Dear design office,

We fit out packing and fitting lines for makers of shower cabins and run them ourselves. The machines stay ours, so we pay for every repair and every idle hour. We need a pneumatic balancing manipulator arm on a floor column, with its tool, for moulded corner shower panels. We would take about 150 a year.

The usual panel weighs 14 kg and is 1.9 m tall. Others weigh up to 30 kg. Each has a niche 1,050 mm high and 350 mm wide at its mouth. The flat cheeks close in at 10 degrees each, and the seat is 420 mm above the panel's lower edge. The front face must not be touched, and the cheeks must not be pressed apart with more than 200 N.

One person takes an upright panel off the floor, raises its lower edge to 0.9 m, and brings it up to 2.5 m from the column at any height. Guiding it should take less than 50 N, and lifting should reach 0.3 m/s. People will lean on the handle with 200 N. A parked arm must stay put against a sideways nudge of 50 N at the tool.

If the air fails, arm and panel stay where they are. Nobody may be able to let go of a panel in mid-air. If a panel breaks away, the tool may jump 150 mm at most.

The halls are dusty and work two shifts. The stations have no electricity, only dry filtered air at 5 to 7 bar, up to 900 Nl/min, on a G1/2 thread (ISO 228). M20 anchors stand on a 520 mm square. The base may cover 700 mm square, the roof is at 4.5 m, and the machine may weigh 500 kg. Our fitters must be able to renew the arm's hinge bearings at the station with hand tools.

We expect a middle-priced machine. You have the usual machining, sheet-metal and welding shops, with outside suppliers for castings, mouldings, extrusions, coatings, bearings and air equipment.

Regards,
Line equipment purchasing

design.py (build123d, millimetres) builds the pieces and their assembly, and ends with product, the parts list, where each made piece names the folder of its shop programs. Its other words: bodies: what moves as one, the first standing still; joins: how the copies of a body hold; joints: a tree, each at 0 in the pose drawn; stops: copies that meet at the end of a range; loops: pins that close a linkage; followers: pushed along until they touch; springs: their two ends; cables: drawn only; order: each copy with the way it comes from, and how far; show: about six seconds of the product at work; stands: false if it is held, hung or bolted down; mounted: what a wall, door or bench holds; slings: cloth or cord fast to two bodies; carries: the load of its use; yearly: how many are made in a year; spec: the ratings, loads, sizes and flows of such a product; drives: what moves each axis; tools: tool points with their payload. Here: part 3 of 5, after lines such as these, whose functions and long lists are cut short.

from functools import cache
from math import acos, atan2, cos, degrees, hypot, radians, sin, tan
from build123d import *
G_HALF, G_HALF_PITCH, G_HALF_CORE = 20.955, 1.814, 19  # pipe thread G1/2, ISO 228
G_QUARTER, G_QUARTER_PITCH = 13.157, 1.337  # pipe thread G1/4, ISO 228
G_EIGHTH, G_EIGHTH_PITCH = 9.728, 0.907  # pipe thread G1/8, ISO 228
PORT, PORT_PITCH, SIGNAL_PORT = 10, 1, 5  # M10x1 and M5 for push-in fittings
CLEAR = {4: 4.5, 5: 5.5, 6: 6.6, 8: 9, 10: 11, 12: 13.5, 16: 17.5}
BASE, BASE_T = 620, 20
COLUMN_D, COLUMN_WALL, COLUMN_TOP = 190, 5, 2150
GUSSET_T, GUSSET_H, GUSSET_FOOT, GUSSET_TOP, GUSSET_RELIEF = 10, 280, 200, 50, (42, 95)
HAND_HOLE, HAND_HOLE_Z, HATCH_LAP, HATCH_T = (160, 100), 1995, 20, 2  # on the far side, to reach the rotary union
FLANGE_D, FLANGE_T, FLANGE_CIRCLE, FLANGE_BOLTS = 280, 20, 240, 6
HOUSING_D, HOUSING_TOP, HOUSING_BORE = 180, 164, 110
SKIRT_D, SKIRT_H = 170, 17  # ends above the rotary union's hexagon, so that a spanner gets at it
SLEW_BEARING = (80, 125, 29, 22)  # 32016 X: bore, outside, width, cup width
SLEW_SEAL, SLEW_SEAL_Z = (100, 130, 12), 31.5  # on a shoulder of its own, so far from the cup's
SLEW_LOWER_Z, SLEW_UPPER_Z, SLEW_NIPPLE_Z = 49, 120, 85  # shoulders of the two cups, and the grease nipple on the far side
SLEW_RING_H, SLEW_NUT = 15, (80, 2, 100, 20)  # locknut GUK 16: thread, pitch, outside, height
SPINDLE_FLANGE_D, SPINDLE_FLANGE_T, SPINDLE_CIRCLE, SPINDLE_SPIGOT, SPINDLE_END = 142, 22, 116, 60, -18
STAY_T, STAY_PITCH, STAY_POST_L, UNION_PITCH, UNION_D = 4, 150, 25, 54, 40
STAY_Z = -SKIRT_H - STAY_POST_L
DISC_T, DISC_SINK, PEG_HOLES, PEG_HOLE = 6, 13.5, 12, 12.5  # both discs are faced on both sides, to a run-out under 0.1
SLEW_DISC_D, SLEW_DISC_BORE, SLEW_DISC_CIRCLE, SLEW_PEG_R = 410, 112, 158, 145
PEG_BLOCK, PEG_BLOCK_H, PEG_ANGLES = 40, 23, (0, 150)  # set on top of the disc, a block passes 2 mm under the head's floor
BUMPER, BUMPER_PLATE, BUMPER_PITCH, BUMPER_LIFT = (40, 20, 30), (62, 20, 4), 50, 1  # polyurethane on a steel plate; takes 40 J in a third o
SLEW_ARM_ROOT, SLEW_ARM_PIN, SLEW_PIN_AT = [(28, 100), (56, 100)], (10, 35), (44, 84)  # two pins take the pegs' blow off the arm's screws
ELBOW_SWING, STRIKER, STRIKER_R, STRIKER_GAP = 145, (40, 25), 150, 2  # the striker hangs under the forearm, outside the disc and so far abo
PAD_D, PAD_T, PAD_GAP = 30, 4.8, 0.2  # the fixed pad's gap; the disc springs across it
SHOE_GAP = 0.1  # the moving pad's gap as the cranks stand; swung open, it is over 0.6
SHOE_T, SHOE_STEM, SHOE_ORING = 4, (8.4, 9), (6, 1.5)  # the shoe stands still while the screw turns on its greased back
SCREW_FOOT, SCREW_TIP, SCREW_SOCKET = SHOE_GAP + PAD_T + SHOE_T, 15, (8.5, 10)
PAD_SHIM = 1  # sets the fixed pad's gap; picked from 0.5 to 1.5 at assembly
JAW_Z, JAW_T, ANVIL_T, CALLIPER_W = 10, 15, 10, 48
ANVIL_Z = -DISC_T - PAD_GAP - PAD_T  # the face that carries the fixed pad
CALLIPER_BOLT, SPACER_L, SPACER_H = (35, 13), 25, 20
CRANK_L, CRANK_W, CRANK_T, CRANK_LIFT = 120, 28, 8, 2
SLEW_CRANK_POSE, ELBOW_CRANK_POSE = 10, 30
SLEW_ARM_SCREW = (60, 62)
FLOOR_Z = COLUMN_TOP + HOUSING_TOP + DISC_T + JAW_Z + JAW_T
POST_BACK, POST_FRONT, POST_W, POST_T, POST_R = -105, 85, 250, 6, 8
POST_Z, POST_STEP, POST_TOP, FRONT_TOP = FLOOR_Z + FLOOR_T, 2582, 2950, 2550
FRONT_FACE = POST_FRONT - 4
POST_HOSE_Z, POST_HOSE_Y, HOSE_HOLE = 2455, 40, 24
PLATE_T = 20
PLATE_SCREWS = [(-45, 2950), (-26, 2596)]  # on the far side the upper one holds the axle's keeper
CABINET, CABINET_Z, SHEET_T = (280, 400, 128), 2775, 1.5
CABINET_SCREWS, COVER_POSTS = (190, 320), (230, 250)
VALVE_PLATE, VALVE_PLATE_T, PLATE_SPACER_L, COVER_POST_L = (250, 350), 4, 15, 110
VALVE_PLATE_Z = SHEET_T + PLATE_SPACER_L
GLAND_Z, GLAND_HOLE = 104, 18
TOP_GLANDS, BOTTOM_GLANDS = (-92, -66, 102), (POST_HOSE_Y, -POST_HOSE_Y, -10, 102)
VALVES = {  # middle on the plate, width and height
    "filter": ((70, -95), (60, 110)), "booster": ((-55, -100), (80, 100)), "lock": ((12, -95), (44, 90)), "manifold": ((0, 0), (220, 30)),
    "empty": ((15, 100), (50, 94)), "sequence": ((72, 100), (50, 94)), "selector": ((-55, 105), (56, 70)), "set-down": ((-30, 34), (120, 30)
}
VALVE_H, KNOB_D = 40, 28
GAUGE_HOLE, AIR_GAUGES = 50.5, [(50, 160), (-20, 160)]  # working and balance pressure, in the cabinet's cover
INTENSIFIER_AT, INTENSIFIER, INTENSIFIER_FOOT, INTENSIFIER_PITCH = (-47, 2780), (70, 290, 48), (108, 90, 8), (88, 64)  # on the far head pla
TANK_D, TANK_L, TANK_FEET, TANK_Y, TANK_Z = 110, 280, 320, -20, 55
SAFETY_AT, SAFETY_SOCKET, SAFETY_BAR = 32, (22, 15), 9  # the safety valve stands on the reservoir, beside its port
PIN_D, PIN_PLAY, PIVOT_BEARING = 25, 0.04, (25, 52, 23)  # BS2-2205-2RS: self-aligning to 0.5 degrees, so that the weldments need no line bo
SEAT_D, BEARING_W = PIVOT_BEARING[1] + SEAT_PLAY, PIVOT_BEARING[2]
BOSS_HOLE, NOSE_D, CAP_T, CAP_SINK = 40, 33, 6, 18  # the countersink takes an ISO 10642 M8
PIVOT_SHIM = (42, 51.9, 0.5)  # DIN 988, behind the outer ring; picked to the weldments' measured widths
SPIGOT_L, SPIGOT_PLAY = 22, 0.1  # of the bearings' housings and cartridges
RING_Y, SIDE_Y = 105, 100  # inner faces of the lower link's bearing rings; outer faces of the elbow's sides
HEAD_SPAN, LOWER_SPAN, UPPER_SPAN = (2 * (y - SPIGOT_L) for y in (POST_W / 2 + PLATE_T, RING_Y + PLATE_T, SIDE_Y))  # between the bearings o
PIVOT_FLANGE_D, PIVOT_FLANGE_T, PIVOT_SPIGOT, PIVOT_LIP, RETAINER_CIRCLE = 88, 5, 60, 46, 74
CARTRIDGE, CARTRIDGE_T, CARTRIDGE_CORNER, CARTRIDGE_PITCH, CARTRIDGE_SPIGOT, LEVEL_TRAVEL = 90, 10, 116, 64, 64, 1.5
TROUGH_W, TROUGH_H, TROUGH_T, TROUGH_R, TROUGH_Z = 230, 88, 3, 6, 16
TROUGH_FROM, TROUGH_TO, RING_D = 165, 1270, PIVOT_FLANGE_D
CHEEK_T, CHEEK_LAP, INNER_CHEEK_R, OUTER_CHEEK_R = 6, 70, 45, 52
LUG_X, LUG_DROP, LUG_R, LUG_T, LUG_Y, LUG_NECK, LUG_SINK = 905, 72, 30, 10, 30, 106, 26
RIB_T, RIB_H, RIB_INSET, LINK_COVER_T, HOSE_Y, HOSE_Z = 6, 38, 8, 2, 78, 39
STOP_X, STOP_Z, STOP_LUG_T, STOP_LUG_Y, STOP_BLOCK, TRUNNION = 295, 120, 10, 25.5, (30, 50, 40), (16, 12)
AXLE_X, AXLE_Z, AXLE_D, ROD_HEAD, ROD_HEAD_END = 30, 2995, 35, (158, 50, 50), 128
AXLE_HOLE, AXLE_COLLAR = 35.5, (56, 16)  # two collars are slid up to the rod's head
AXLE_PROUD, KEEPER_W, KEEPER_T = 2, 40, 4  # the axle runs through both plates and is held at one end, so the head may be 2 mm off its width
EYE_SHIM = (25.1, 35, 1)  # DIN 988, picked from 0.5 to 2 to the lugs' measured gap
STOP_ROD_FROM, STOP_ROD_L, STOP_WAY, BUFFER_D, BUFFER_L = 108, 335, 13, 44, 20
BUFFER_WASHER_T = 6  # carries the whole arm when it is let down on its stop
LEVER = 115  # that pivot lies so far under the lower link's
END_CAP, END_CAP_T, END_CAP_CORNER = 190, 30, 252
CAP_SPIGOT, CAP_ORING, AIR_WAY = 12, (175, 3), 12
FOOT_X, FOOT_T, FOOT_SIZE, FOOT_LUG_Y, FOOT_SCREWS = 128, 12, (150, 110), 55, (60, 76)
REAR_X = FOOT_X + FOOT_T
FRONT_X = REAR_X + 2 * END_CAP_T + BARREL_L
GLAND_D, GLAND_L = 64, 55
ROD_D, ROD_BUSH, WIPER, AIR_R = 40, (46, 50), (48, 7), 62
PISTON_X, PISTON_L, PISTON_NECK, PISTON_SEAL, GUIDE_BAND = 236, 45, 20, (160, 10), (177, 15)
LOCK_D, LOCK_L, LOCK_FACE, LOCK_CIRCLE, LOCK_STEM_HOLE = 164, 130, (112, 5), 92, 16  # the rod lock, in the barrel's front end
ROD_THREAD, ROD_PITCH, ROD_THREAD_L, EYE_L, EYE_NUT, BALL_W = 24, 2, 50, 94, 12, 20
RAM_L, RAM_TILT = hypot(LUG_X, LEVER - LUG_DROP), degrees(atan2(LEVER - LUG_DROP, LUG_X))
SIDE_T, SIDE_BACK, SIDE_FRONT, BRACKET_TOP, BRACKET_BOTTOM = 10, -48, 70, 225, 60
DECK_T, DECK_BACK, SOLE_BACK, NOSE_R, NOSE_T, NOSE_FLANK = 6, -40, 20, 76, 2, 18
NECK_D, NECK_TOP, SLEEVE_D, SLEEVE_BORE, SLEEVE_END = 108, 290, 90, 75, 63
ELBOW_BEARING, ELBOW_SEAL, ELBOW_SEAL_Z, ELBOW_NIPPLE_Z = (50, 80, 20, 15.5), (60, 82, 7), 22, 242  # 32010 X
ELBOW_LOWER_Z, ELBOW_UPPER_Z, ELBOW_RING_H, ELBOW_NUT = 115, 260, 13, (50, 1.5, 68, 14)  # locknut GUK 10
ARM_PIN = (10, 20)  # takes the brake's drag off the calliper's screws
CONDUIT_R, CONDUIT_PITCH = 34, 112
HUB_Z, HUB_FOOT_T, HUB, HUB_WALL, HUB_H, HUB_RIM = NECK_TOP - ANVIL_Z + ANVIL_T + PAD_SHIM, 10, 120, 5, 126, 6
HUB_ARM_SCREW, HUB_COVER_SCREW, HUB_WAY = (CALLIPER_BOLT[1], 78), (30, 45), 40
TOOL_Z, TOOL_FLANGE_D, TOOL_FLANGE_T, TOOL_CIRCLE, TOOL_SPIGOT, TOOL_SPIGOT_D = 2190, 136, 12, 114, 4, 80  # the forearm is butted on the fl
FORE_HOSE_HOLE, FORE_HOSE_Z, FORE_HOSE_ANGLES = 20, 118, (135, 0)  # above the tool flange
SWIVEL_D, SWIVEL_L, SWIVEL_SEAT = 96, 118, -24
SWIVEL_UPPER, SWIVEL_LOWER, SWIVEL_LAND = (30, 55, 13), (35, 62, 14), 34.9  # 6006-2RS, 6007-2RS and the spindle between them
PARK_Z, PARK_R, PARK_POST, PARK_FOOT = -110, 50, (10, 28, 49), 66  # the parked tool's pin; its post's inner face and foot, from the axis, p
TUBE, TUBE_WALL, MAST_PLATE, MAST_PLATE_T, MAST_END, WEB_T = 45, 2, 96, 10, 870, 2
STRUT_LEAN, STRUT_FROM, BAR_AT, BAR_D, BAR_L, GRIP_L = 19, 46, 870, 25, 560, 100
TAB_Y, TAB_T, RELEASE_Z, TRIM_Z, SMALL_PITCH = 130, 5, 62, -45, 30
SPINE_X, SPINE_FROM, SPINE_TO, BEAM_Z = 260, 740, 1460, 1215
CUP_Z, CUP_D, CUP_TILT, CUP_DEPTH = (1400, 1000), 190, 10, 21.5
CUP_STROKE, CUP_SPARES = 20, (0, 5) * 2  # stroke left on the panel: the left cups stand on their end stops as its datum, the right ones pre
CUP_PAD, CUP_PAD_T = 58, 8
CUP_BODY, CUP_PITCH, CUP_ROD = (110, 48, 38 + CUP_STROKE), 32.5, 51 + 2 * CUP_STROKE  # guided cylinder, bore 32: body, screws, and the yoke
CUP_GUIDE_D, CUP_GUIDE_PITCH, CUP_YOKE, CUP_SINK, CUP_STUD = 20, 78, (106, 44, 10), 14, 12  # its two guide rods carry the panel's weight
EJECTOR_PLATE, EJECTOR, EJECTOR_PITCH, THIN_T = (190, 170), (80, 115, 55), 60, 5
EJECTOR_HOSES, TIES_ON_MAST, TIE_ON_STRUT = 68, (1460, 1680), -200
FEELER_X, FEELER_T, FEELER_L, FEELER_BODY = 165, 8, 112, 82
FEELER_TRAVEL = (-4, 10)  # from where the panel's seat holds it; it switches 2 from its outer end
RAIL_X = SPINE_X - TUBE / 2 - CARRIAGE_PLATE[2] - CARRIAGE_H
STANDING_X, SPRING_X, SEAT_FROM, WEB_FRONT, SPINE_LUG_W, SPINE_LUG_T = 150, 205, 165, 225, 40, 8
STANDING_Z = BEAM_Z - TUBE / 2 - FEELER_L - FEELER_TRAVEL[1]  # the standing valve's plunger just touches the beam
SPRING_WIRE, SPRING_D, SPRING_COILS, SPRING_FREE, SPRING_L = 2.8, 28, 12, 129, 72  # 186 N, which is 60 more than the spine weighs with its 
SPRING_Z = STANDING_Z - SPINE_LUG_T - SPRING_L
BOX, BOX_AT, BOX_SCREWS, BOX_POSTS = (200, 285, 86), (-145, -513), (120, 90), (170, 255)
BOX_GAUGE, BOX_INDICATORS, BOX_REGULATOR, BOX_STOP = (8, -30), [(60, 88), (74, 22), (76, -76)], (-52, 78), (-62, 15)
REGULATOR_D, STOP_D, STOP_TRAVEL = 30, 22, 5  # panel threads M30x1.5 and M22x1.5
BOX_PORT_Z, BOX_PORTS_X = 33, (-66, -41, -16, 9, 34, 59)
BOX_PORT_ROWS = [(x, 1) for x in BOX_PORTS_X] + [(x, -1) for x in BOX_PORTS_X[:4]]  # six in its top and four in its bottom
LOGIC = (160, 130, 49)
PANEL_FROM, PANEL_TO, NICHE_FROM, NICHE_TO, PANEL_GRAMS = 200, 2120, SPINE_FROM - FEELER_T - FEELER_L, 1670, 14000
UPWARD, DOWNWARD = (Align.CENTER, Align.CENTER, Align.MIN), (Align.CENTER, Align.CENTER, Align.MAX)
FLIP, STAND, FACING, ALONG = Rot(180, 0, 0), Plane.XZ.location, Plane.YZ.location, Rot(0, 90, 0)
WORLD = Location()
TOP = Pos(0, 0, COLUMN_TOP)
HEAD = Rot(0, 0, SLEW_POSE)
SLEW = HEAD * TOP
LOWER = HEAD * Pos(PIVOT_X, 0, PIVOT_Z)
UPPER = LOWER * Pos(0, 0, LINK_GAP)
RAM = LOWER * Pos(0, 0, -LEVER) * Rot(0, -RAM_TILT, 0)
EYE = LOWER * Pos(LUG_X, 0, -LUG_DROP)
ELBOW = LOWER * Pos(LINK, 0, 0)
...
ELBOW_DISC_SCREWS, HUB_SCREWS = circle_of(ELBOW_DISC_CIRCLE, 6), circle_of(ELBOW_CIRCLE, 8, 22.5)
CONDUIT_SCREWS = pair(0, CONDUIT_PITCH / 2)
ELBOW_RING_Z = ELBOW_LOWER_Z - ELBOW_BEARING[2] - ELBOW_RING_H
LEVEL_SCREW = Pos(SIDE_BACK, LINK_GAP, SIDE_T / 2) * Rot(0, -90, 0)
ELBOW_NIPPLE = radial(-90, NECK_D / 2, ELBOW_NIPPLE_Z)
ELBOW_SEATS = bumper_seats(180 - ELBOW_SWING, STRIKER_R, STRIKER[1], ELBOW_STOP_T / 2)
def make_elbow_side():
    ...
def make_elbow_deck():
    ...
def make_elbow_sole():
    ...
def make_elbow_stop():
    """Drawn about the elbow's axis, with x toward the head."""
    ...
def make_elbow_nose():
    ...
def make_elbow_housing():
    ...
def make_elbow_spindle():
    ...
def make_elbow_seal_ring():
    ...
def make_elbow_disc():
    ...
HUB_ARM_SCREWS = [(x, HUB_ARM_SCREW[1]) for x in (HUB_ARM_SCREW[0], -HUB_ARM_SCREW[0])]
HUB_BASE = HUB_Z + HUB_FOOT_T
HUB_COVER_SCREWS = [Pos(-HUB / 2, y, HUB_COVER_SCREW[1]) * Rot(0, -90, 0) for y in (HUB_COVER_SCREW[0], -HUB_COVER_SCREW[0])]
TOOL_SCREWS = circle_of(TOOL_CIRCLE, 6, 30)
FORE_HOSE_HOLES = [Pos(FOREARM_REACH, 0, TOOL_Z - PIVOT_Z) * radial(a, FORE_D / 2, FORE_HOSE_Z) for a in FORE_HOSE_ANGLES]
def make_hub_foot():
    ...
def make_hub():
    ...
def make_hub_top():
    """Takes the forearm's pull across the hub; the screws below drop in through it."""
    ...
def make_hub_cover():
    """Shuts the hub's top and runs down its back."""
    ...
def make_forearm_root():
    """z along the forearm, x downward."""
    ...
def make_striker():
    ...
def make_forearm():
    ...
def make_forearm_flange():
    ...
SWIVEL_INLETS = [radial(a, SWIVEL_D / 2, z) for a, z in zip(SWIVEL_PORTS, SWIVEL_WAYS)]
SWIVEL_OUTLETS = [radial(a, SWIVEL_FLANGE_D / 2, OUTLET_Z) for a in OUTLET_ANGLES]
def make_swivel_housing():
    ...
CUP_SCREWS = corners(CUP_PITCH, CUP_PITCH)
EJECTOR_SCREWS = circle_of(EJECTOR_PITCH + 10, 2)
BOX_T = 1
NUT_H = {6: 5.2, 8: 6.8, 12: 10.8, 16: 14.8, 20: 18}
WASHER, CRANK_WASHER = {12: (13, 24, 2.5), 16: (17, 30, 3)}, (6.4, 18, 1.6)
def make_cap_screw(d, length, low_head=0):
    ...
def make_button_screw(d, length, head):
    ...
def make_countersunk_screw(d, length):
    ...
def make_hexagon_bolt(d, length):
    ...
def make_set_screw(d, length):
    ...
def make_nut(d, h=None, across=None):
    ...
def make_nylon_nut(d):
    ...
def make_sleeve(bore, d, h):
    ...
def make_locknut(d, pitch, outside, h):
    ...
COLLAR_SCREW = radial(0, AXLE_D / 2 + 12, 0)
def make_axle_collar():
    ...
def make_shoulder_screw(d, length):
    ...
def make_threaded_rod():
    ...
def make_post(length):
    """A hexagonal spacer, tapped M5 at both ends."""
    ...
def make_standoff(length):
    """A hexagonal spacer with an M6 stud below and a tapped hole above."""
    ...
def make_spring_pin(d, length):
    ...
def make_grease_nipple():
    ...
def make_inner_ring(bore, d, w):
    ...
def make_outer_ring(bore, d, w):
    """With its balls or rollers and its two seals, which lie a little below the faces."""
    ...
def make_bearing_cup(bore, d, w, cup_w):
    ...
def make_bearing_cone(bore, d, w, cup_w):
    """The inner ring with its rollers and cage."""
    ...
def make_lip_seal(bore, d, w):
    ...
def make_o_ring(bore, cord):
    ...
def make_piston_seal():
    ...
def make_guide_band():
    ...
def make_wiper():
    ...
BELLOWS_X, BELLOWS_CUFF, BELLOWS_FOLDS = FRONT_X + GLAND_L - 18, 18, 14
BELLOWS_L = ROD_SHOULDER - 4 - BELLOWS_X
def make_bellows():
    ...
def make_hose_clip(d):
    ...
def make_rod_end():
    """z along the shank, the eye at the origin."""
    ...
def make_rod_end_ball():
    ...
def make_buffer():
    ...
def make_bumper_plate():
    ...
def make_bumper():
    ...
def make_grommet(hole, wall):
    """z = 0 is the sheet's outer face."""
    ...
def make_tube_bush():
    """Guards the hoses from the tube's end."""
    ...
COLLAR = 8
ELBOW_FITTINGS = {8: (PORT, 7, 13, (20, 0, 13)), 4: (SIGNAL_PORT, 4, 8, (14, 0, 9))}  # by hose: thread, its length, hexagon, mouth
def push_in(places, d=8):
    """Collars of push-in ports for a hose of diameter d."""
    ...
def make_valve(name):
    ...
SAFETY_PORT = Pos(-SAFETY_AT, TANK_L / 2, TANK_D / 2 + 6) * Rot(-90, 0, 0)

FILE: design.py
@cache
def make_reservoir():
    middle = Pos(0, 0, TANK_D / 2 + 6) * Rot(-90, 0, 0)
    with BuildPart() as p:
        with Locations(middle):
            Cylinder(TANK_D / 2, TANK_L)
        fillet(p.edges().filter_by(GeomType.CIRCLE), 40)
        Box(30, TANK_FEET + 26, 4, align=UPWARD)
        Box(12, TANK_L - 100, 10, align=UPWARD)
        holes(TANK_SCREWS, CLEAR[8])
        push_in([middle * Pos(0, 0, TANK_L / 2)], 12)
        stud([middle * Pos(0, 0, -TANK_L / 2) * FLIP], 14, 16)  # condensate drain
        stud([SAFETY_PORT * FLIP], *SAFETY_SOCKET)
        sink([SAFETY_PORT], G_QUARTER, 12)
    return p.part


@cache
def make_safety_valve():
    with BuildPart() as p:
        extrude(hexagon(17), 10)
        revolve(half_section((0, -10), (G_QUARTER, -10), (G_QUARTER, 10), (16, 10), (16, 40), (12, 40), (12, 50, 1), (0, 50)))
    return p.part


INTENSIFIER_IN = Pos(0, -INTENSIFIER[1] / 2, INTENSIFIER[2]) * Rot(90, 0, 0)
INTENSIFIER_OUT = [Pos(x, INTENSIFIER[1] / 2, INTENSIFIER[2]) * Rot(-90, 0, 0) for x in (-16, 16)]


@cache
def make_intensifier():
    w, length, axis = INTENSIFIER
    with BuildPart() as p:
        Box(*INTENSIFIER_FOOT, align=UPWARD)
        Box(w, INTENSIFIER_FOOT[1], 2 * axis, align=UPWARD)
        with Locations((0, 0, axis)):
            Cylinder(w / 2 - 1, length, rotation=(90, 0, 0))
        with Locations(*on(WORLD, pair(0, length / 2 - 6), axis)):  # end covers
            Box(w, 12, w)
        stud([Pos(0, 0, 2 * axis)], 36, 24)  # its knob
        holes(corners(*INTENSIFIER_PITCH), CLEAR[8])
        push_in([INTENSIFIER_IN, *INTENSIFIER_OUT], 12)
    return p.part


@cache
def make_straight_fitting(thread_l, through=0):
    """G1/2 to a 12 mm hose; through: a second push-in port at the threaded end."""
    with BuildPart() as p:
        extrude(hexagon(24), 8)
        stud([WORLD], 19, 20)
        stud([FLIP], G_HALF, thread_l)
        if through:
            stud([FLIP], 18, through)
        Hole(5)
    return p.part


@cache
def make_elbow_fitting(d):
    thread_d, thread_l, across, (x, _, z) = ELBOW_FITTINGS[d]
    with BuildPart() as p:
        extrude(hexagon(across), 4)
        stud([WORLD], across, z + across / 2 + 0.5)
        stud([FLIP], thread_d, thread_l)
        stud([Pos(0, 0, z) * ALONG], across - 0.2, x)
        sink([Pos(x, 0, z) * ALONG], d, x + 3 * d / 8)
        sink([Pos(0, 0, -thread_l) * FLIP], 0.6 * thread_d, thread_l + z)
    return p.part


CHECK_BODY = (52, 34, 46)
CHECK_PORTS = {name: Pos(x, 0, CHECK_BODY[2]) for name, x in (("main", 0), ("pilot", -17), ("bleed", 17))}


@cache
def make_check_valve():
    with BuildPart() as p:
        extrude(hexagon(27), 8)
        with BuildSketch(Plane.XY.offset(8)):
            RectangleRounded(*CHECK_BODY[:2], 6)
        extrude(amount=CHECK_BODY[2] - 8)
        stud([FLIP], G_HALF, 12)
        push_in([CHECK_PORTS["main"]], 12)
        push_in([CHECK_PORTS["pilot"]], 4)
        stud([CHECK_PORTS["bleed"]], 8, 5)
        Hole(5.5)
    return p.part


@cache
def make_rod_lock():
    """z from its seat on the front cap; the rod's side breathes past it."""
    face, gap = LOCK_FACE
    with BuildPart() as p:
        revolve(half_section((ROD_D + 0.1, 0, 1), (face, 0), (face, gap), (LOCK_D, gap, 2), (LOCK_D, LOCK_L, 2), (ROD_D + 0.1, LOCK_L, 1)))
        stud([Pos(-AIR_R, 0)], 22, gap)
        sink(under(WORLD, LOCK_SCREWS), 10, 22)
        sink([Pos(-AIR_R, 0) * FLIP], G_EIGHTH, 9)
    return p.part


EXHAUST_STEM = END_CAP_T + CAP_SPIGOT + 2
EXHAUST_PORT = Pos(-9, 0, EXHAUST_STEM + 14) * Rot(0, -90, 0)


@cache
def make_exhaust_valve():
    with BuildPart() as p:
        stud([FLIP], G_EIGHTH, 7)
        stud([WORLD], 13, EXHAUST_STEM)
        stud([Pos(0, 0, EXHAUST_STEM)], 19, 22)
        extrude(hexagon(17, EXHAUST_STEM + 22), 6)
        push_in([EXHAUST_PORT], 4)
    return p.part


@cache
def make_silencer():
    with BuildPart() as p:
        extrude(hexagon(13), 4)
        revolve(half_section((0, -7), (PORT, -7), (PORT, 4), (11, 4), (8, 18), (0, 18)))
    return p.part


UNION_COLLAR = SPINDLE_END - STAY_Z - 13


@cache
def make_union_rotor():
    with BuildPart() as p:
        extrude(hexagon(27), -12)
        stud([WORLD], G_HALF, 14)
        stud([FLIP], 20, 45)
        Hole(6)
    return p.part


@cache
def make_union_body():
    with BuildPart() as p:
        stud([WORLD], UNION_PITCH + 14, UNION_COLLAR)
        stud([FLIP], UNION_D, 40)
        push_in([Pos(0, 0, -40) * FLIP], 12)
        Hole(5.5)
        sink([Pos(0, 0, UNION_COLLAR)], 20.1, 33)
        holes(UNION_SCREWS, 5)
    return p.part


@cache
def make_conduit_elbow():
    """z = 0 is its flange's face; it turns toward -x."""
    with BuildPart() as p:
        with BuildSketch():
            Circle(SLEEVE_D / 2 + 3)
            SlotCenterToCenter(CONDUIT_PITCH, 18, rotation=90)
        extrude(amount=-3)
        Hole(14)
        holes(CONDUIT_SCREWS, CLEAR[5])
        with BuildLine() as path:
            FilletPolyline((0, 0, -2), (0, 0, -3 - CONDUIT_R), (-CONDUIT_R - 16, 0, -3 - CONDUIT_R), radius=CONDUIT_R)
        with BuildSketch(Plane.XY.offset(-2)):
            Circle(17)
            Circle(14, mode=Mode.SUBTRACT)
        sweep(path=path.line)
    return p.part


CUP_AIR, CUP_FITTING_L, CUP_REDUCER_L = Pos(-CUP_BODY[0] / 2, 16, 12) * Rot(0, -90, 0), 14, 32
CUP_BARS = [(-CUP_GUIDE_PITCH / 2, CUP_GUIDE_D), (0, 16), (CUP_GUIDE_PITCH / 2, CUP_GUIDE_D)]

@cache
def make_cup_cylinder():
    w, h, length = CUP_BODY
    with BuildPart() as p:
        with BuildSketch():
            RectangleRounded(w, h, 4)
        extrude(amount=length)
        for at, d in CUP_BARS:
            sink([Pos(at, 0, length)], d + 0.1, length - 2)
        with Locations(*on(WORLD, CUP_SCREWS, length)):
            CounterBoreHole(CLEAR[5] / 2, 9.5 / 2, CUP_SINK)
        sink([CUP_AIR], G_EIGHTH, 8)
    return p.part


@cache
def make_cup_rod():
    """Piston rod, guide rods and the yoke that ties them."""
    start = CUP_STROKE + 3
    with BuildPart() as p:
        with BuildSketch(Plane.XY.offset(CUP_ROD)):
            RectangleRounded(*CUP_YOKE[:2], 4)
        extrude(amount=-CUP_YOKE[2])
        for at, d in CUP_BARS:
            stud([Pos(at, 0, start)], d, CUP_ROD - start)
        holes(CUP_SCREWS, 9.5)  # the body's screws drop in through it
        sink([Pos(0, 0, CUP_ROD)], CUP_STUD, 14)
    return p.part


@cache
def make_cup_fitting(length):
    """G1/8 to a 6 mm hose; the long one holds a pressure reducer."""
    with BuildPart() as p:
        extrude(hexagon(14), length - COLLAR)
        stud([FLIP], G_EIGHTH, 6)
        push_in([Pos(0, 0, length - COLLAR)], 6)
    return p.part


CUP_SEAT = TUBE / 2 + CUP_PAD_T
CUP_BALL = Pos(0, 0, 12) * Rot(0, CUP_TILT, 0)  # from the rod's end
CUP_VACUUM = CUP_BALL * Pos(-26, 0, 0) * Rot(0, -90, 0)


@cache
def make_cup_holder():
    """The cup's plate on its ball joint."""
    with BuildPart() as p:
        stud([FLIP], CUP_STUD, 12)
        extrude(hexagon(19), 10)
        with Locations(CUP_BALL * Pos(0, 0, -5)):
            Cylinder(27, 13, align=UPWARD)
        stud([CUP_BALL * Pos(0, 0, 7.5)], CUP_D - 44, 4.5)
        push_in([CUP_VACUUM])
    return p.part


@cache
def make_cup():
    plate = CUP_D - 44
    with BuildPart() as p:
        revolve(half_section(
            (12, 12), (plate, 12), (plate, 7.5), (plate - 6, 7.5), (plate - 6, 5), (CUP_D - 24, 5, 2), (CUP_D - 16, 12), (CUP_D, CUP_DEPTH - 1.5), (CUP_D, CUP_DEPTH),
            (CUP_D - 14, CUP_DEPTH), (CUP_D - 36, 16), (12, 16)))
    return p.part


EJECTOR_VACUUM = [Pos(side * EJECTOR[0] / 2, y, 38) * Rot(0, 90 * side, 0) for side in (-1, 1) for y in (40, -40)]
EJECTOR_AIR = [Pos(side * EJECTOR[0] / 2, y, 30) * Rot(0, 90 * side, 0) for side in (-1, 1) for y in (14, -14)]
EJECTOR_IN, EJECTOR_BLOW, EJECTOR_GAUGE = (Pos(x, EJECTOR[1] / 2, z) * Rot(-90, 0, 0) for x, z in ((-18, 28), (-18, 10), (4, 20)))
EJECTOR_SENSE = Pos(0, -EJECTOR[1] / 2, 28) * Rot(90, 0, 0)


@cache
def make_ejector():
    with BuildPart() as p:
        Box(*EJECTOR, align=UPWARD)
        chamfer(p.edges().filter_by(Axis.Z), 8)
        stud(on(WORLD, pair(0, 24), EJECTOR[2]), 38, 22)  # filter bowls
        holes(EJECTOR_SCREWS, CLEAR[5])
        push_in(EJECTOR_VACUUM)
        push_in(EJECTOR_AIR + [EJECTOR_SENSE, EJECTOR_BLOW], 6)
        push_in([EJECTOR_GAUGE], 4)
        push_in([EJECTOR_IN], 12)
    return p.part


LOGIC_PORTS = [Pos(x, side * LOGIC[1] / 2, BOX_PORT_Z - BOX_T) * Rot(-90 * side, 0, 0) for x, side in BOX_PORT_ROWS]
LOGIC_HOSES = (12, 6, 8, 6, 4, 4, 6, 6, 6, 6)  # ejector, blow-off, supply, feeler, set-down signal, vacuum; back from the release and the grip valves, and out to them
LOGIC_SIGNALS = [(-45, -22), (25, 45), (30, 12), (36, -57), (-10, 35), (-25, -52)]  # to the gauge, the three indicators, the load regulator and the stop valve


@cache
def make_logic_block():
    with BuildPart() as p:
        Box(LOGIC[0], LOGIC[1], LOGIC[2] - COLLAR, align=UPWARD)
        stud(on(WORLD, corners(*BOX_SCREWS)), 14, LOGIC[2])
        holes(corners(*BOX_SCREWS), CLEAR[5])
        for place, d in zip(LOGIC_PORTS, LOGIC_HOSES):
            push_in([place], d)
        push_in(on(WORLD, LOGIC_SIGNALS, LOGIC[2] - COLLAR), 4)
    return p.part


GAUGE, INDICATOR, STOP_COLLAR_H, PANEL_PORT_Z = (50, 58, 3), (16, 22, 8), 14, -16


@cache
def make_panel_unit(d, bezel, height):
    """A gauge or indicator that goes through the lid; its port is at the side, behind the nut."""
    with BuildPart() as p:
        revolve(half_section((0, -22), (d, -22), (d, 0), (bezel, 0), (bezel, 5, 1.5), (d - 2, 5), (d - 2, height, 0.5), (0, height)))
        sink([radial(0, d / 2, PANEL_PORT_Z)], 4, 5)
    return p.part


def panel_valve(d, *above):
    """A valve that goes through the lid, with its inlet and outlet a quarter turn apart behind the nut."""
    revolve(half_section((0, -32), (d, -32), (d, 0), (d + 8, 0), (d + 8, 4, 1), *above))
    sink([radial(angle, d / 2, PANEL_PORT_Z) for angle in (0, 90)], 4, 5)


@cache
def make_load_regulator():
    with BuildPart() as p:
        panel_valve(REGULATOR_D, (26, 4), (26, 28, 2), (0, 28))
    return p.part


@cache
def make_stop_valve():
    with BuildPart() as p:
        panel_valve(STOP_D, (STOP_D, 4), (STOP_D, STOP_COLLAR_H), (12.1, STOP_COLLAR_H), (12.1, -STOP_TRAVEL), (0, -STOP_TRAVEL))
    return p.part


@cache
def make_stop_button():
    rim = STOP_COLLAR_H + STOP_TRAVEL
    with BuildPart() as p:
        revolve(half_section((0, 0), (12, 0), (12, rim), (40, rim, 1), (40, rim + 7), (30, rim + 11), (0, rim + 12)))
    return p.part


SMALL_SCREWS = circle_of(SMALL_PITCH, 2)
RELEASE, TRIM = (46, 58, 45), (42, 44, 35)


@cache
def make_hand_valve(w, h, deep):
    with BuildPart() as p:
        with BuildSketch():
            RectangleRounded(w, h, 8)
        extrude(amount=deep)
        stud([Pos(0, 0, deep)], 18, 10)  # the button, under the thumb
        holes(SMALL_SCREWS, CLEAR[5])
        push_in([Pos(x * w / 2, 0, deep / 2) * Rot(0, 90 * x, 0) for x in (-1, 1)], 6)
    return p.part


FEELER_PORTS, PLUNGER_FROM = [radial(180, 17, z) for z in (22, 44)], 56


@cache
def make_feeler_valve(hose_d):
    with BuildPart() as p:
        revolve(half_section((0, -FEELER_T), (8, -FEELER_T), (8, 0), (36, 0, 2), (36, FEELER_BODY, 3), (0, FEELER_BODY)))
        sink([Pos(0, 0, FEELER_BODY)], 22.1, FEELER_BODY - PLUNGER_FROM - FEELER_TRAVEL[0])
        push_in(FEELER_PORTS, hose_d)
    return p.part


@cache
def make_feeler_plunger():
    """It is pressed in against its spring."""
    with BuildPart() as p:
        revolve(half_section((0, PLUNGER_FROM), (22, PLUNGER_FROM), (22, FEELER_L, 4), (0, FEELER_L)))
    return p.part


@cache
def make_rest_post():
    with BuildPart() as p:
        revolve(half_section((0, -FEELER_T), (8, -FEELER_T), (8, 0), (36, 0, 2), (36, FEELER_L - 18, 1), (0, FEELER_L - 18)))
    return p.part


@cache
def make_rest_pad():
    with BuildPart() as p:
        revolve(half_section((0, 0), (50, 0, 2), (46, 18, 5), (0, 18)))
    return p.part


@cache
def make_shower_panel():
    """The work: a corner panel with a niche and a seat."""
    face = [(147, 323), (192, 246), (394, 160), (507, 6), (483, -153), (408, -272), (82, -665)]
    x, y = (CUP_BALL * Pos(0, 0, CUP_DEPTH)).position.X + SPINE_X, CUP_SEAT + CUP_ROD + (CUP_BALL * Pos(0, 0, CUP_DEPTH)).position.Z
    mouth, deep = ((u, y + (x - u) * tan(radians(CUP_TILT))) for u in (135, 560))
    spare = CUP_SPARES[1]

    def inside(shift):
        with BuildSketch() as sketch:
            with BuildLine():
                Spline(*[(u + shift, v) for u, v in face])
                Polyline((face[-1][0] + shift, face[-1][1]), (0, face[-1][1]), (0, face[0][1]), (face[0][0] + shift, face[0][1]))
            make_face()
        return sketch.sketch

    with BuildPart() as p:
        with BuildSketch(Plane.XY.offset(NICHE_FROM)):  # the niche's two cheeks
            add(outline([mouth, deep, (deep[0], 420), (mouth[0], 420)], 25))
            add(outline([(mouth[0], spare - mouth[1]), (330, -480), (deep[0], -480), (deep[0], spare - deep[1])], 15))
        extrude(amount=NICHE_TO - NICHE_FROM)
        with Locations((430, 0, NICHE_TO)):
            Box(200, 420, 30, align=UPWARD)
        with BuildSketch(Plane.XY.offset(NICHE_FROM - 20)):  # the seat
            add(outline([(mouth[0], 420), (mouth[0], -300), (260, -560), (deep[0], -560), (deep[0], 420)], 60))
        extrude(amount=20)
        with BuildSketch(Plane.XZ, mode=Mode.PRIVATE) as bowl:
            with Locations((0, NICHE_FROM - 19)):
                Ellipse(230, 165)
                Rectangle(230, 165, align=(Align.MIN, Align.MAX), mode=Mode.INTERSECT)
        with Locations((395, -65)):
            add(revolve(bowl.sketch, mode=Mode.PRIVATE))
        extrude(inside(4), PANEL_TO, mode=Mode.INTERSECT)
        with BuildSketch(Plane.XY.offset(PANEL_FROM)):
            add(inside(8))
            add(inside(0), mode=Mode.SUBTRACT)
        extrude(amount=PANEL_TO - PANEL_FROM)
    return p.part


# ================================================================ places
UP, DOWN, AHEAD, BACK, LEFT, RIGHT = (0, 0, 1), (0, 0, -1), (1, 0, 0), (-1, 0, 0), (0, 1, 0), (0, -1, 0)
PIVOTS = [*outward(LOWER, HEAD_SPAN / 2), *outward(UPPER, HEAD_SPAN / 2), *outward(RAM, HEAD_SPAN / 2), *outward(ELBOW, LOWER_SPAN / 2), *outward(ELBOW_TOP, UPPER_SPAN / 2)]
PIVOT_FACES = [place * Pos(0, 0, BEARING_W) for place in PIVOTS]
PIVOT_HOUSINGS = [place * Pos(0, 0, SPIGOT_L + PIVOT_FLANGE_T) for place in (*PIVOTS[:2], *outward(LOWER * Pos(0, 0, -LEVER), HEAD_SPAN / 2), *PIVOTS[6:8])]
CARTRIDGES = PIVOTS[2:4] + PIVOTS[8:10]
CAPS = PIVOT_FACES + outward(EYE, LUG_Y + LUG_T)
SLEW_BEARINGS = [SLEW * Pos(0, 0, SLEW_UPPER_Z), SLEW * Pos(0, 0, SLEW_LOWER_Z) * FLIP]
ELBOW_BEARINGS = [KNEE * Pos(0, 0, ELBOW_UPPER_Z), KNEE * Pos(0, 0, ELBOW_LOWER_Z) * FLIP]
HATCH = Pos(0, 0, HAND_HOLE_Z)
BRAKES = [SLEW_BRAKE, ELBOW_BRAKE]
CRANKS = [SLEW_BRAKE * Rot(0, 0, SLEW_CRANK_POSE), ELBOW_BRAKE * Rot(0, 0, ELBOW_CRANK_POSE)]
# Parked, the slew pegs' blocks hang under the disc and their low heads pass under the calliper; turned over, the blocks meet its bumpers.
PEGS = [SLEW * Rot(0, 0, angle) * Pos(SLEW_PEG_R, 0, HOUSING_TOP + DISC_T) for angle in PEG_ANGLES]
ELBOW_STOP = KNEE * Rot(0, 0, 180) * Pos(0, 0, BRACKET_TOP)
BUMPERS = [*[SLEW_BRAKE * Pos(0, 0, JAW_Z) * seat for seat in SLEW_SEATS], *[ELBOW_STOP * seat for seat in ELBOW_SEATS]]
KEEPER, INTENSIFIER_SEAT = FAR_PLATE * Pos(AXLE_X, AXLE_Z), FAR_PLATE * Pos(INTENSIFIER_AT)
COLLARS = outward(AXLE * Rot(0, -90, 0), (ROD_HEAD[1] + AXLE_COLLAR[1]) / 2 + 0.25)
PLATE_SCREW_SEATS = [*under(NEAR_PLATE, PLATE_SCREWS), *on(FAR_PLATE, PLATE_SCREWS[:1], KEEPER_T), *on(FAR_PLATE, PLATE_SCREWS[1:])]
AXIAL = RAM * FACING  # z along the cylinder, y up
REAR, FRONT = AXIAL * Pos(0, 0, REAR_X), AXIAL * Pos(0, 0, FRONT_X) * FLIP
PISTON = AXIAL * Pos(0, 0, PISTON_X)
CHECK = REAR * RAM_PORT * Rot(0, 0, -90)
LOCK = FRONT * Pos(0, 0, END_CAP_T + CAP_SPIGOT)
EXHAUST = LOCK * Pos(-AIR_R, 0) * FLIP
TIE_ENDS = under(REAR, TIES) + under(FRONT, TIES)
BUFFERS = [STOP_ROD * Pos(STOP_NEAR - STOP_BLOCK[0] / 2, 0, 0) * Rot(0, -90, 0), STOP_ROD * Pos(STOP_FAR + STOP_BLOCK[0] / 2, 0, 0) * ALONG]
SIDES = upright(ELBOW, SIDE_Y - SIDE_T, SIDE_T)
LEVEL_SEATS = [side * LEVEL_SCREW for side in SIDES]
CONDUIT = KNEE * Pos(0, 0, BRACKET_BOTTOM)
HUB_FRAME = FORE * Pos(0, 0, HUB_BASE)
PARK_SEAT = SPINDLE * radial(180, PARK_R + PARK_POST[0], PARK_Z)
AIR_ELBOWS = [[SWIVEL * inlet * Rot(0, 0, 180), SPINDLE * outlet] for inlet, outlet in zip(SWIVEL_INLETS, SWIVEL_OUTLETS)]
CUP_SEATS = [place for z in CUP_Z for place in outward(TOOL * Pos(SPINE_X, 0, z), CUP_SEAT)]
CUP_RODS = [place * Pos(0, 0, -spare) for place, spare in zip(CUP_SEATS, CUP_SPARES)]
CUP_ENDS = [place * Pos(0, 0, CUP_ROD) for place in CUP_RODS]
EJECTOR_FACE = TOOL * Pos(-TUBE / 2 - THIN_T, 0, BEAM_Z) * BACKWARD
FEELERS = under(TOOL * Pos(0, 0, SPINE_FROM - FEELER_T), [(SPINE_X, 0), (FEELER_X, 0)])
RAIL_SEAT = TOOL * Pos(RAIL_X, 0, BEAM_Z) * FACING
SPRING, STANDING = TOOL * Pos(SPRING_X, 0, SPRING_Z), TOOL * Pos(STANDING_X, 0, STANDING_Z)
SPINE_LUG = SPRING * Pos(0, 0, SPRING_L)
TABS = upright(BAR, TAB_Y, TAB_T)
RELEASES, TRIMS = (outward(BAR * Pos(0, 0, z), TAB_Y + TAB_T) for z in (RELEASE_Z, TRIM_Z))
LOGIC_FACE = DESK * Pos(0, 0, BOX_T)
LID = DESK * Pos(0, 0, BOX[2] + BOX_T)
COVER = VALVE_FACE * Pos(0, 0, COVER_POST_L + SHEET_T)
COVER_GAUGES = [COVER * Pos(at) * Rot(0, 0, -90) for at in AIR_GAUGES]
GAUGE_NUTS = [*under(LID, [BOX_GAUGE], -BOX_T), *under(COVER, AIR_GAUGES, -SHEET_T)]
INLET_SEAT = Pos(0, 0, BASE_T) * INLET
RISER = SLEW * Pos(0, 0, SPINDLE_TOP + 5)
HOSE_GROMMETS = [*[HEAD * Pos(POST_BACK, y, POST_HOSE_Z) * BACKWARD for y in BOTTOM_GLANDS[:2]], HEAD * Pos(FRONT_FACE, 0, POST_HOSE_Z) * ALONG]
TUBE_ENDS = [LOWER * Pos(TROUGH_FROM, HOSE_Y, HOSE_Z) * BACKWARD, LOWER * Pos(TROUGH_TO, HOSE_Y, HOSE_Z) * ALONG]
NIPPLES = [SLEW * SLEW_NIPPLE, KNEE * ELBOW_NIPPLE]
FORE_GROMMETS = [FORE * place for place in FORE_HOSE_HOLES]
FRAME_ENDS = [TOOL * Pos(SPINE_X, 0, SPINE_TO), BAR * Pos(0, 0, -28) * FLIP, TOOL * Pos(0, 0, MAST_END) * FLIP, STRUT * Pos(0, 0, -STRUT_FROM)]
CABLE_TIES = [*[TOOL * Pos(0, 0, z) for z in TIES_ON_MAST], STRUT * Pos(0, 0, TIE_ON_STRUT) * Rot(0, 0, 180)]
PANEL_UNITS = [LID * Pos(x, y) * Rot(0, 0, degrees(atan2(v - y, u - x))) for (x, y), (u, v) in zip([BOX_GAUGE, *BOX_INDICATORS, BOX_REGULATOR, BOX_STOP], LOGIC_SIGNALS)]
CALLIPER_SHIMS = [*[place * Pos(CALLIPER_BOLT[0], 0, ANVIL_Z) for place in BRAKES], ELBOW_BRAKE * Pos(ELBOW_ARM_SCREWS[0][0], 0, ANVIL_Z - ANVIL_T - PAD_SHIM)]
OUTER_CHEEKS = upright(ELBOW * Rot(0, 0, 180), TROUGH_W / 2, CHEEK_T)[::-1]
GUSSETS = [Rot(0, 0, 45 + 90 * k) * Pos(COLUMN_D / 2, GUSSET_T / 2, BASE_T) * STAND for k in range(4)]


def lifted(places, z):
    return [place * Pos(0, 0, z) for place in places]


def behind(places, z):
    return [place * Pos(0, 0, -z) * FLIP for place in places]


if __name__ == "__main__":
    assembly = Compound(children=[
        WORLD * make_base_plate(),  # Base plate-1
        Pos(0, 0, BASE_T) * make_column(),  # Column-1
        *[place * make_gusset() for place in GUSSETS],  # Gusset
        TOP * Pos(0, 0, -FLANGE_T) * make_column_flange(),  # Column flange-1
        *[place * make_set_screw(16, BASE_T) for place in on(WORLD, JACKS, BASE_T)],  # Levelling jack
        INLET_SEAT * make_straight_fitting(12, 26),  # Air inlet-1
        HATCH * make_column_hatch(),  # Column hatch-1
        *[HATCH * place * make_button_screw(5, 8, 9.5) for place in lifted(HATCH_SCREWS, HATCH_T)],  # Hatch screw
        SLEW * make_slew_housing(),  # Slew housing-1
        TOP * make_housing_flange(),  # Housing flange-1
        *[place * make_hexagon_bolt(16, 60) for place in on(TOP, FLANGE_HOLES, FLANGE_T)],  # Flange bolt
        *[place * make_sleeve(*WASHER[16]) for place in under(TOP, FLANGE_HOLES, -FLANGE_T)],  # Flange washer
        *[place * make_nut(16) for place in under(TOP, FLANGE_HOLES, -FLANGE_T - WASHER[16][2])],  # Flange nut
        *[place * make_bearing_cup(*SLEW_BEARING) for place in SLEW_BEARINGS],  # Slew bearing cup
        *[place * make_bearing_cone(*SLEW_BEARING) for place in SLEW_BEARINGS],  # Slew bearing cone
        *[place * make_lip_seal(*SLEW_SEAL) for place in lifted(SLEW_BEARINGS, SLEW_SEAL_Z)],  # Slew seal
        SLEW * make_slew_spindle(),  # Slew spindle-1
        SLEW * Pos(0, 0, SLEW_RING_Z) * make_slew_seal_ring(),  # Slew seal ring-1
        SLEW * Pos(0, 0, SLEW_RING_Z) * FLIP * make_locknut(*SLEW_NUT),  # Slew locknut-1
        SLEW * Pos(0, 0, SPINDLE_END) * make_union_rotor(),  # Union rotor-1
        SLEW * Pos(0, 0, STAY_Z) * make_union_body(),  # Union body-1
        *[place * make_standoff(STAY_POST_L) for place in under(SLEW, STAY_SCREWS, -SKIRT_H)],  # Stay post
        SLEW * Pos(0, 0, STAY_Z - STAY_T) * make_union_stay(),  # Union stay-1
        *[place * make_cap_screw(6, 12) for place in under(SLEW, STAY_SCREWS, STAY_Z - STAY_T)],  # Stay screw
        *[place * make_cap_screw(5, 12) for place in under(SLEW, UNION_SCREWS, STAY_Z - STAY_T)],  # Union screw
        RISER * make_straight_fitting(12),  # Riser fitting-1
        *[place * make_grease_nipple() for place in NIPPLES],  # Grease nipple
        SLEW * Pos(0, 0, HOUSING_TOP) * make_slew_disc(),  # Slew disc-1
        *[place * make_cap_screw(8, 20) for place in on(SLEW, SLEW_DISC_SCREWS, HOUSING_TOP + DISC_T)],  # Slew disc screw
        *[place * make_cap_screw(12, 25, 7) for place in PEGS],  # Slew peg
        *[place * make_peg_block() for place in behind(PEGS, DISC_T)],  # Peg block
        HEAD * Pos(0, 0, FLOOR_Z) * make_head_floor(),  # Head floor-1
        HEAD * Pos(POST_BACK, 0, POST_Z) * FACING * make_head_post(),  # Head post-1
        HEAD * Pos(FRONT_FACE - POST_T, 0, POST_Z) * FACING * make_head_front(),  # Head front-1
        *[place * make_head_plate() for place in upright(LOWER, POST_W / 2, PLATE_T)],  # Head plate
        *[place * make_button_screw(8, 16, 14) for place in PLATE_SCREW_SEATS],  # Plate screw
        *[place * make_cap_screw(12, 40) for place in on(HEAD, SPINDLE_SCREWS, POST_Z)],  # Spindle screw
        SLEW_BRAKE * Pos(0, 0, JAW_Z) * make_slew_calliper_arm(),  # Slew calliper arm-1
        *[place * make_cap_screw(8, 35) for place in on(HEAD, pair(*SLEW_ARM_SCREW), POST_Z)],  # Slew arm screw
        *[place * make_spring_pin(*SLEW_ARM_PIN) for place in under(HEAD, pair(*SLEW_PIN_AT), POST_Z)],  # Slew arm pin
        *[place * make_bumper_plate() for place in BUMPERS],  # Bumper plate
        *[place * make_bumper() for place in lifted(BUMPERS, BUMPER_PLATE[2])],  # Bumper
        *[place * make_cap_screw(5, 12) for place in spread(BUMPERS, BUMPER_SCREWS, BUMPER_PLATE[2])],  # Bumper screw
        SLEW_BRAKE * Pos(0, 0, ANVIL_Z - ANVIL_T) * make_calliper_anvil(),  # Calliper anvil-1
        ELBOW_BRAKE * Pos(0, 0, JAW_Z) * make_calliper_jaw(),  # Calliper jaw-1
        ELBOW_BRAKE * Pos(0, 0, ANVIL_Z - ANVIL_T) * make_elbow_calliper_arm(),  # Elbow calliper arm-1
        *[place * make_cap_screw(8, 20) for place in on(FORE, HUB_ARM_SCREWS, HUB_BASE)],  # Elbow arm screw
        FORE * Pos(0, HUB_ARM_SCREW[1], HUB_BASE) * FLIP * make_spring_pin(*ARM_PIN),  # Elbow arm pin-1
        *[place * make_calliper_shim() for place in CALLIPER_SHIMS],  # Calliper shim
        *[place * make_calliper_spacer() for place in lifted(CALLIPER_SHIMS[:2], PAD_SHIM)],  # Calliper spacer
        *[spot * make_cap_screw(8, 45) for place in BRAKES for spot in under(place, CALLIPER_BOLTS, ANVIL_Z - ANVIL_T)],  # Calliper screw
        *[place * make_sleeve(6, PAD_D, PAD_T) for place in lifted(BRAKES, ANVIL_Z) + lifted(BRAKES, SHOE_GAP)],  # Brake pad
        *[place * make_brake_screw() for place in CRANKS],  # Brake screw
        *[place * make_brake_shoe() for place in lifted(BRAKES, SCREW_FOOT)],  # Brake shoe
        *[place * make_o_ring(*SHOE_ORING) for place in lifted(BRAKES, SCREW_FOOT + SHOE_RING_Z)],  # Shoe O-ring
        *[place * make_crank() for place in lifted(CRANKS, CRANK_Z)],  # Crank
        *[place * make_sleeve(*CRANK_WASHER) for place in lifted(CRANKS, CRANK_Z + CRANK_T)],  # Crank washer
        *[place * make_button_screw(6, 10, 10.5) for place in lifted(CRANKS, CRANK_Z + CRANK_T + CRANK_WASHER[2])],  # Crank screw
        *[place * Pos(CRANK_L, 0, CRANK_Z) * FLIP * make_brake_handle() for place in CRANKS],  # Brake handle
        *[place * make_button_screw(8, 35, 17.8) for place in spread(CRANKS, [(CRANK_L, 0)], CRANK_Z + CRANK_T)],  # Handle screw
        CAB * make_cabinet(),  # Cabinet-1

        *[CAB * place * make_grommet(GLAND_HOLE, SHEET_T) for place in CABINET_GLANDS],  # Cabinet grommet
        *[place * make_standoff(PLATE_SPACER_L) for place in on(CAB, corners(*CABINET_SCREWS), SHEET_T)],  # Plate spacer
        CAB * Pos(0, 0, VALVE_PLATE_Z) * make_valve_plate(),  # Valve plate-1
        *[place * make_cap_screw(6, 12) for place in on(VALVE_FACE, corners(*CABINET_SCREWS))],  # Cabinet screw
        VALVE_FACE * Pos(VALVES["filter"][0]) * make_valve("filter"),  # Filter regulator-1
        VALVE_FACE * Pos(VALVES["manifold"][0]) * make_valve("manifold"),  # Supply manifold-1
        VALVE_FACE * Pos(VALVES["empty"][0]) * make_valve("empty"),  # Balance regulator-1
        VALVE_FACE * Pos(VALVES["sequence"][0]) * make_valve("sequence"),  # Sequence valve-1
        VALVE_FACE * Pos(VALVES["set-down"][0]) * make_valve("set-down"),  # Set-down valve-1
        VALVE_FACE * Pos(VALVES["selector"][0]) * make_valve("selector"),  # Selector valve-1
        VALVE_FACE * Pos(VALVES["booster"][0]) * make_valve("booster"),  # Volume booster-1
        VALVE_FACE * Pos(VALVES["lock"][0]) * make_valve("lock"),  # Lock valve-1
        *[place * make_cap_screw(5, 45) for place in on(VALVE_FACE, VALVE_SCREWS, VALVE_H)],  # Valve screw
        *[place * make_post(COVER_POST_L) for place in on(VALVE_FACE, corners(*COVER_POSTS))],  # Cover post
        *[place * make_cap_screw(5, 10) for place in under(CAB, corners(*COVER_POSTS), VALVE_PLATE_Z)],  # Post screw
        COVER * FLIP * make_cabinet_cover(),  # Cabinet cover-1
        *[place * make_button_screw(5, 8, 9.5) for place in on(COVER, corners(*COVER_POSTS))],  # Cover screw
        *[place * make_panel_unit(*GAUGE) for place in COVER_GAUGES],  # Air gauge
        INTENSIFIER_SEAT * make_intensifier(),  # Intensifier-1
        *[place * make_cap_screw(8, 16) for place in on(INTENSIFIER_SEAT, corners(*INTENSIFIER_PITCH), INTENSIFIER_FOOT[2])],  # Intensifier screw
        TANK * make_reservoir(),  # Reservoir-1
        *[place * make_cap_screw(8, 16) for place in on(TANK, TANK_SCREWS, 4)],  # Reservoir screw
        *[place * make_nylon_nut(8) for place in under(TANK, TANK_SCREWS, -SHEET_T)],  # Reservoir nut
        TANK * SAFETY_PORT * make_safety_valve(),  # Safety valve-1
        LOWER * make_lower_link(),  # Lower link-1
        *[LOWER * Pos(x, 0, TROUGH_FLOOR) * FACING * make_link_rib() for x in RIB_X],  # Link rib
        LOWER * Pos(0, 0, TROUGH_FLOOR + RIB_H) * make_link_cover(),  # Link cover-1
        TUBE_ENDS[0] * FLIP * make_hose_tube(),  # Hose tube-1
        *[place * make_tube_bush() for place in TUBE_ENDS],  # Tube bush
        *[place * make_inner_cheek() for place in upright(LOWER, TROUGH_W / 2, CHEEK_T)],  # Inner cheek
        *[place * make_outer_cheek() for place in OUTER_CHEEKS],  # Outer cheek
        *[place * make_grommet(HOSE_HOLE, POST_T) for place in HOSE_GROMMETS],  # Hose grommet
        *[place * make_cylinder_lug() for place in upright(EYE, LUG_Y, LUG_T)],  # Cylinder lug
        *[place * make_bearing_ring() for place in outward(ELBOW, RING_Y)],  # Bearing ring
        UPPER * make_upper_link(),  # Upper link-1
        *[place * make_stop_lug() for place in upright(UPPER * Pos(STOP_X, 0, STOP_Z), STOP_LUG_Y, STOP_LUG_T)],  # Stop lug
        *[place * STAND * make_head_boss() for place in (LOWER, UPPER, RAM)],  # Head boss
        ELBOW * STAND * make_elbow_boss(),  # Elbow boss-1
        ELBOW_TOP * STAND * make_upper_boss(),  # Upper boss-1
        *[place * STAND * make_head_pin() for place in (LOWER, UPPER, RAM)],  # Head pin
        ELBOW * STAND * make_lower_pin(),  # Lower pin-1
        ELBOW_TOP * STAND * make_upper_pin(),  # Upper pin-1
        EYE * STAND * make_eye_pin(),  # Eye pin-1
        *[place * make_sleeve(*PIVOT_SHIM) for place in PIVOT_FACES],  # Pivot shim
        *[place * make_inner_ring(*PIVOT_BEARING) for place in PIVOTS],  # Pivot inner ring
        *[place * make_outer_ring(*PIVOT_BEARING) for place in PIVOTS],  # Pivot outer ring
        *[place * FLIP * make_pivot_housing() for place in PIVOT_HOUSINGS],  # Pivot housing
        *[place * make_button_screw(6, 16, 10.5) for place in spread(PIVOT_HOUSINGS, RETAINERS)],  # Retaining screw
        *[place * make_bearing_cartridge() for place in CARTRIDGES],  # Bearing cartridge
        *[place * make_button_screw(8, 20, 17.8) for place in spread(CARTRIDGES, CARTRIDGE_SCREWS, SPIGOT_L + CARTRIDGE_T)],  # Cartridge screw
        *[place * make_pin_cap() for place in CAPS],  # Pin cap
        *[place * make_countersunk_screw(8, 20) for place in lifted(CAPS, CAP_T - 0.04)],  # Pin screw
        KEEPER * FLIP * make_stop_axle(),  # Stop axle-1
        KEEPER * make_axle_keeper(),  # Axle keeper-1
        *[place * make_axle_collar() for place in COLLARS],  # Axle collar
        *[place * COLLAR_SCREW * make_set_screw(8, 12) for place in COLLARS],  # Collar screw
        KEEPER * Pos(0, 0, KEEPER_T) * make_button_screw(12, 20, 26),  # Axle screw-1
        STOP_ROD * make_stop_rod_head(),  # Stop rod head-1
        STOP_ROD * Pos(STOP_ROD_FROM + STOP_ROD_L, 0, 0) * ALONG * make_threaded_rod(),  # Stop rod-1
        STOP * make_stop_block(),  # Stop block-1
        *[place * make_shoulder_screw(*TRUNNION) for place in outward(STOP, STOP_BLOCK[1] / 2)],  # Trunnion screw
        *[place * make_buffer() for place in BUFFERS],  # Buffer
        *[place * make_buffer_washer() for place in lifted(BUFFERS, BUFFER_L)],  # Buffer washer
        *[place * make_nut(12) for k in (0, 1) for place in lifted(BUFFERS, BUFFER_L + BUFFER_WASHER_T + k * NUT_H[12])],  # Stop nut
        STOP_ROD * Pos(ROD_HEAD_END, 0, 0) * ALONG * make_nut(12),  # Stop nut-5
        AXIAL * Pos(0, 0, FOOT_X) * make_foot_plate(),  # Foot plate-1
        *[place * make_foot_lug() for place in upright(RAM, FOOT_LUG_Y, LUG_T)],  # Foot lug
        *[place * make_cap_screw(10, 30) for place in under(AXIAL, corners(*FOOT_SCREWS), FOOT_X)],  # Foot screw
        REAR * make_rear_cap(),  # Rear cap-1
        FRONT * make_front_cap(),  # Front cap-1
        REAR * Pos(0, 0, END_CAP_T) * make_barrel(),  # Barrel-1
        *[place * make_o_ring(*CAP_ORING) for place in lifted([REAR, FRONT], CAP_RING_Z)],  # Cap O-ring
        *[place * make_tie_rod() for place in on(REAR, TIES)],  # Tie rod
        *[place * make_sleeve(*WASHER[12]) for place in TIE_ENDS],  # Tie washer
        *[place * make_nut(12) for place in lifted(TIE_ENDS, WASHER[12][2])],  # Tie nut
        FRONT * Pos(0, 0, END_CAP_T + CAP_SPIGOT - ROD_BUSH[1]) * make_sleeve(ROD_D, ROD_BUSH[0] + 0.05, ROD_BUSH[1]),  # Rod bush-1
        FRONT * Pos(0, 0, -GLAND_L) * make_wiper(),  # Rod wiper-1
        FRONT * Pos(0, AIR_R, 0) * FLIP * make_silencer(),  # Silencer-1
        CHECK * make_check_valve(),  # Check valve-1
        LOCK * make_rod_lock(),  # Rod lock-1
        *[place * make_cap_screw(10, 60) for place in under(FRONT, LOCK_SCREWS)],  # Lock screw
        EXHAUST * make_exhaust_valve(),  # Exhaust valve-1
        PISTON * make_piston(),  # Piston-1
        PISTON * make_piston_rod(),  # Piston rod-1
        PISTON * FLIP * make_nylon_nut(PISTON_NECK),  # Piston nut-1
        PISTON * Pos(0, 0, PISTON_L - 1.35) * make_o_ring(PISTON_NECK, 2),  # Piston O-ring-1
        PISTON * Pos(0, 0, SEAL_Z + 0.1) * make_piston_seal(),  # Piston seal-1
        PISTON * Pos(0, 0, BAND_Z + 0.1) * make_guide_band(),  # Guide band-1
        AXIAL * Pos(0, 0, BELLOWS_X) * make_bellows(),  # Rod bellows-1
        AXIAL * Pos(0, 0, BELLOWS_X + 5) * make_hose_clip(GLAND_D + 3.4),  # Bellows clip-1
        AXIAL * Pos(0, 0, BELLOWS_X + BELLOWS_L - 14) * make_hose_clip(ROD_D + 3.6),  # Rod clip-1
        AXIAL * Pos(0, 0, RAM_L - EYE_L - EYE_NUT) * make_nut(ROD_THREAD, EYE_NUT),  # Rod locknut-1
        RAM * Pos(RAM_L, 0, 0) * ALONG * make_rod_end(),  # Rod end-1
        EYE * STAND * make_rod_end_ball(),  # Rod end ball-1
        *[place * make_eye_spacer() for place in outward(EYE, BALL_W / 2)],  # Eye spacer
        *[place * make_sleeve(*EYE_SHIM) for place in outward(EYE, LUG_Y - EYE_SHIM[2])],  # Eye shim
        *[place * make_elbow_side() for place in SIDES],  # Elbow side
        KNEE * Pos(0, 0, BRACKET_TOP - DECK_T) * make_elbow_deck(),  # Elbow deck-1
        ELBOW_STOP * make_elbow_stop(),  # Elbow stop-1
        CONDUIT * make_elbow_sole(),  # Elbow sole-1
        CONDUIT * make_elbow_nose(),  # Elbow nose-1
        KNEE * make_elbow_housing(),  # Elbow housing-1
        *[place * make_hexagon_bolt(6, 25) for place in lifted(LEVEL_SEATS, 25 + SIDE_BACK + (CARTRIDGE_SPIGOT - 0.05) / 2)],  # Plumb screw
        *[place * make_nut(6) for place in LEVEL_SEATS],  # Plumb nut
        *[place * make_bearing_cup(*ELBOW_BEARING) for place in ELBOW_BEARINGS],  # Elbow bearing cup
        *[place * make_bearing_cone(*ELBOW_BEARING) for place in ELBOW_BEARINGS],  # Elbow bearing cone
        *[place * make_lip_seal(*ELBOW_SEAL) for place in lifted(ELBOW_BEARINGS, ELBOW_SEAL_Z)],  # Elbow seal
        FORE * make_elbow_spindle(),  # Elbow spindle-1
        FORE * Pos(0, 0, ELBOW_RING_Z) * make_elbow_seal_ring(),  # Elbow seal ring-1
        FORE * Pos(0, 0, ELBOW_RING_Z) * FLIP * make_locknut(*ELBOW_NUT),  # Elbow locknut-1
        KNEE * Pos(0, 0, NECK_TOP) * make_elbow_disc(),  # Elbow disc-1
        *[place * make_countersunk_screw(6, 16) for place in on(KNEE, ELBOW_DISC_SCREWS, NECK_TOP + DISC_T - 0.03)],  # Elbow disc screw
        CONDUIT * make_conduit_elbow(),  # Conduit elbow-1
        *[place * make_button_screw(5, 10, 9.5) for place in under(CONDUIT, CONDUIT_SCREWS, -3)],  # Conduit screw
        FORE * Pos(0, 0, HUB_Z) * make_hub_foot(),  # Hub foot-1
        HUB_FRAME * make_hub(),  # Hub-1
        HUB_FRAME * Pos(0, 0, HUB_H - HUB_WALL) * make_hub_top(),  # Hub top-1
        *[place * make_cap_screw(8, 20) for place in on(HUB_FRAME, HUB_SCREWS)],  # Hub screw
        HUB_FRAME * make_hub_cover(),  # Hub cover-1
        *[HUB_FRAME * place * make_button_screw(5, 8, 9.5) for place in lifted(HUB_COVER_SCREWS, SHEET_T)],  # Hub cover screw
        FORE_AXIS * ALONG * make_forearm_root(),  # Forearm root-1
        FORE * Pos(STRIKER_R, 0, BRACKET_TOP + STRIKER_GAP) * make_striker(),  # Striker-1
        FORE * make_forearm(),  # Forearm-1
        *[place * make_grommet(FORE_HOSE_HOLE, 4) for place in FORE_GROMMETS],  # Forearm grommet
        SWIVEL * make_forearm_flange(),  # Forearm flange-1
        SWIVEL * make_swivel_housing(),  # Swivel housing-1
        *[place * make_cap_screw(10, 25) for place in under(SWIVEL, TOOL_SCREWS, -TOOL_FLANGE_T)],  # Swivel screw
        SWIVEL * Pos(0, 0, SWIVEL_SEAT) * make_inner_ring(*SWIVEL_UPPER),  # Upper swivel inner ring-1
        SWIVEL * Pos(0, 0, SWIVEL_SEAT) * make_outer_ring(*SWIVEL_UPPER),  # Upper swivel outer ring-1
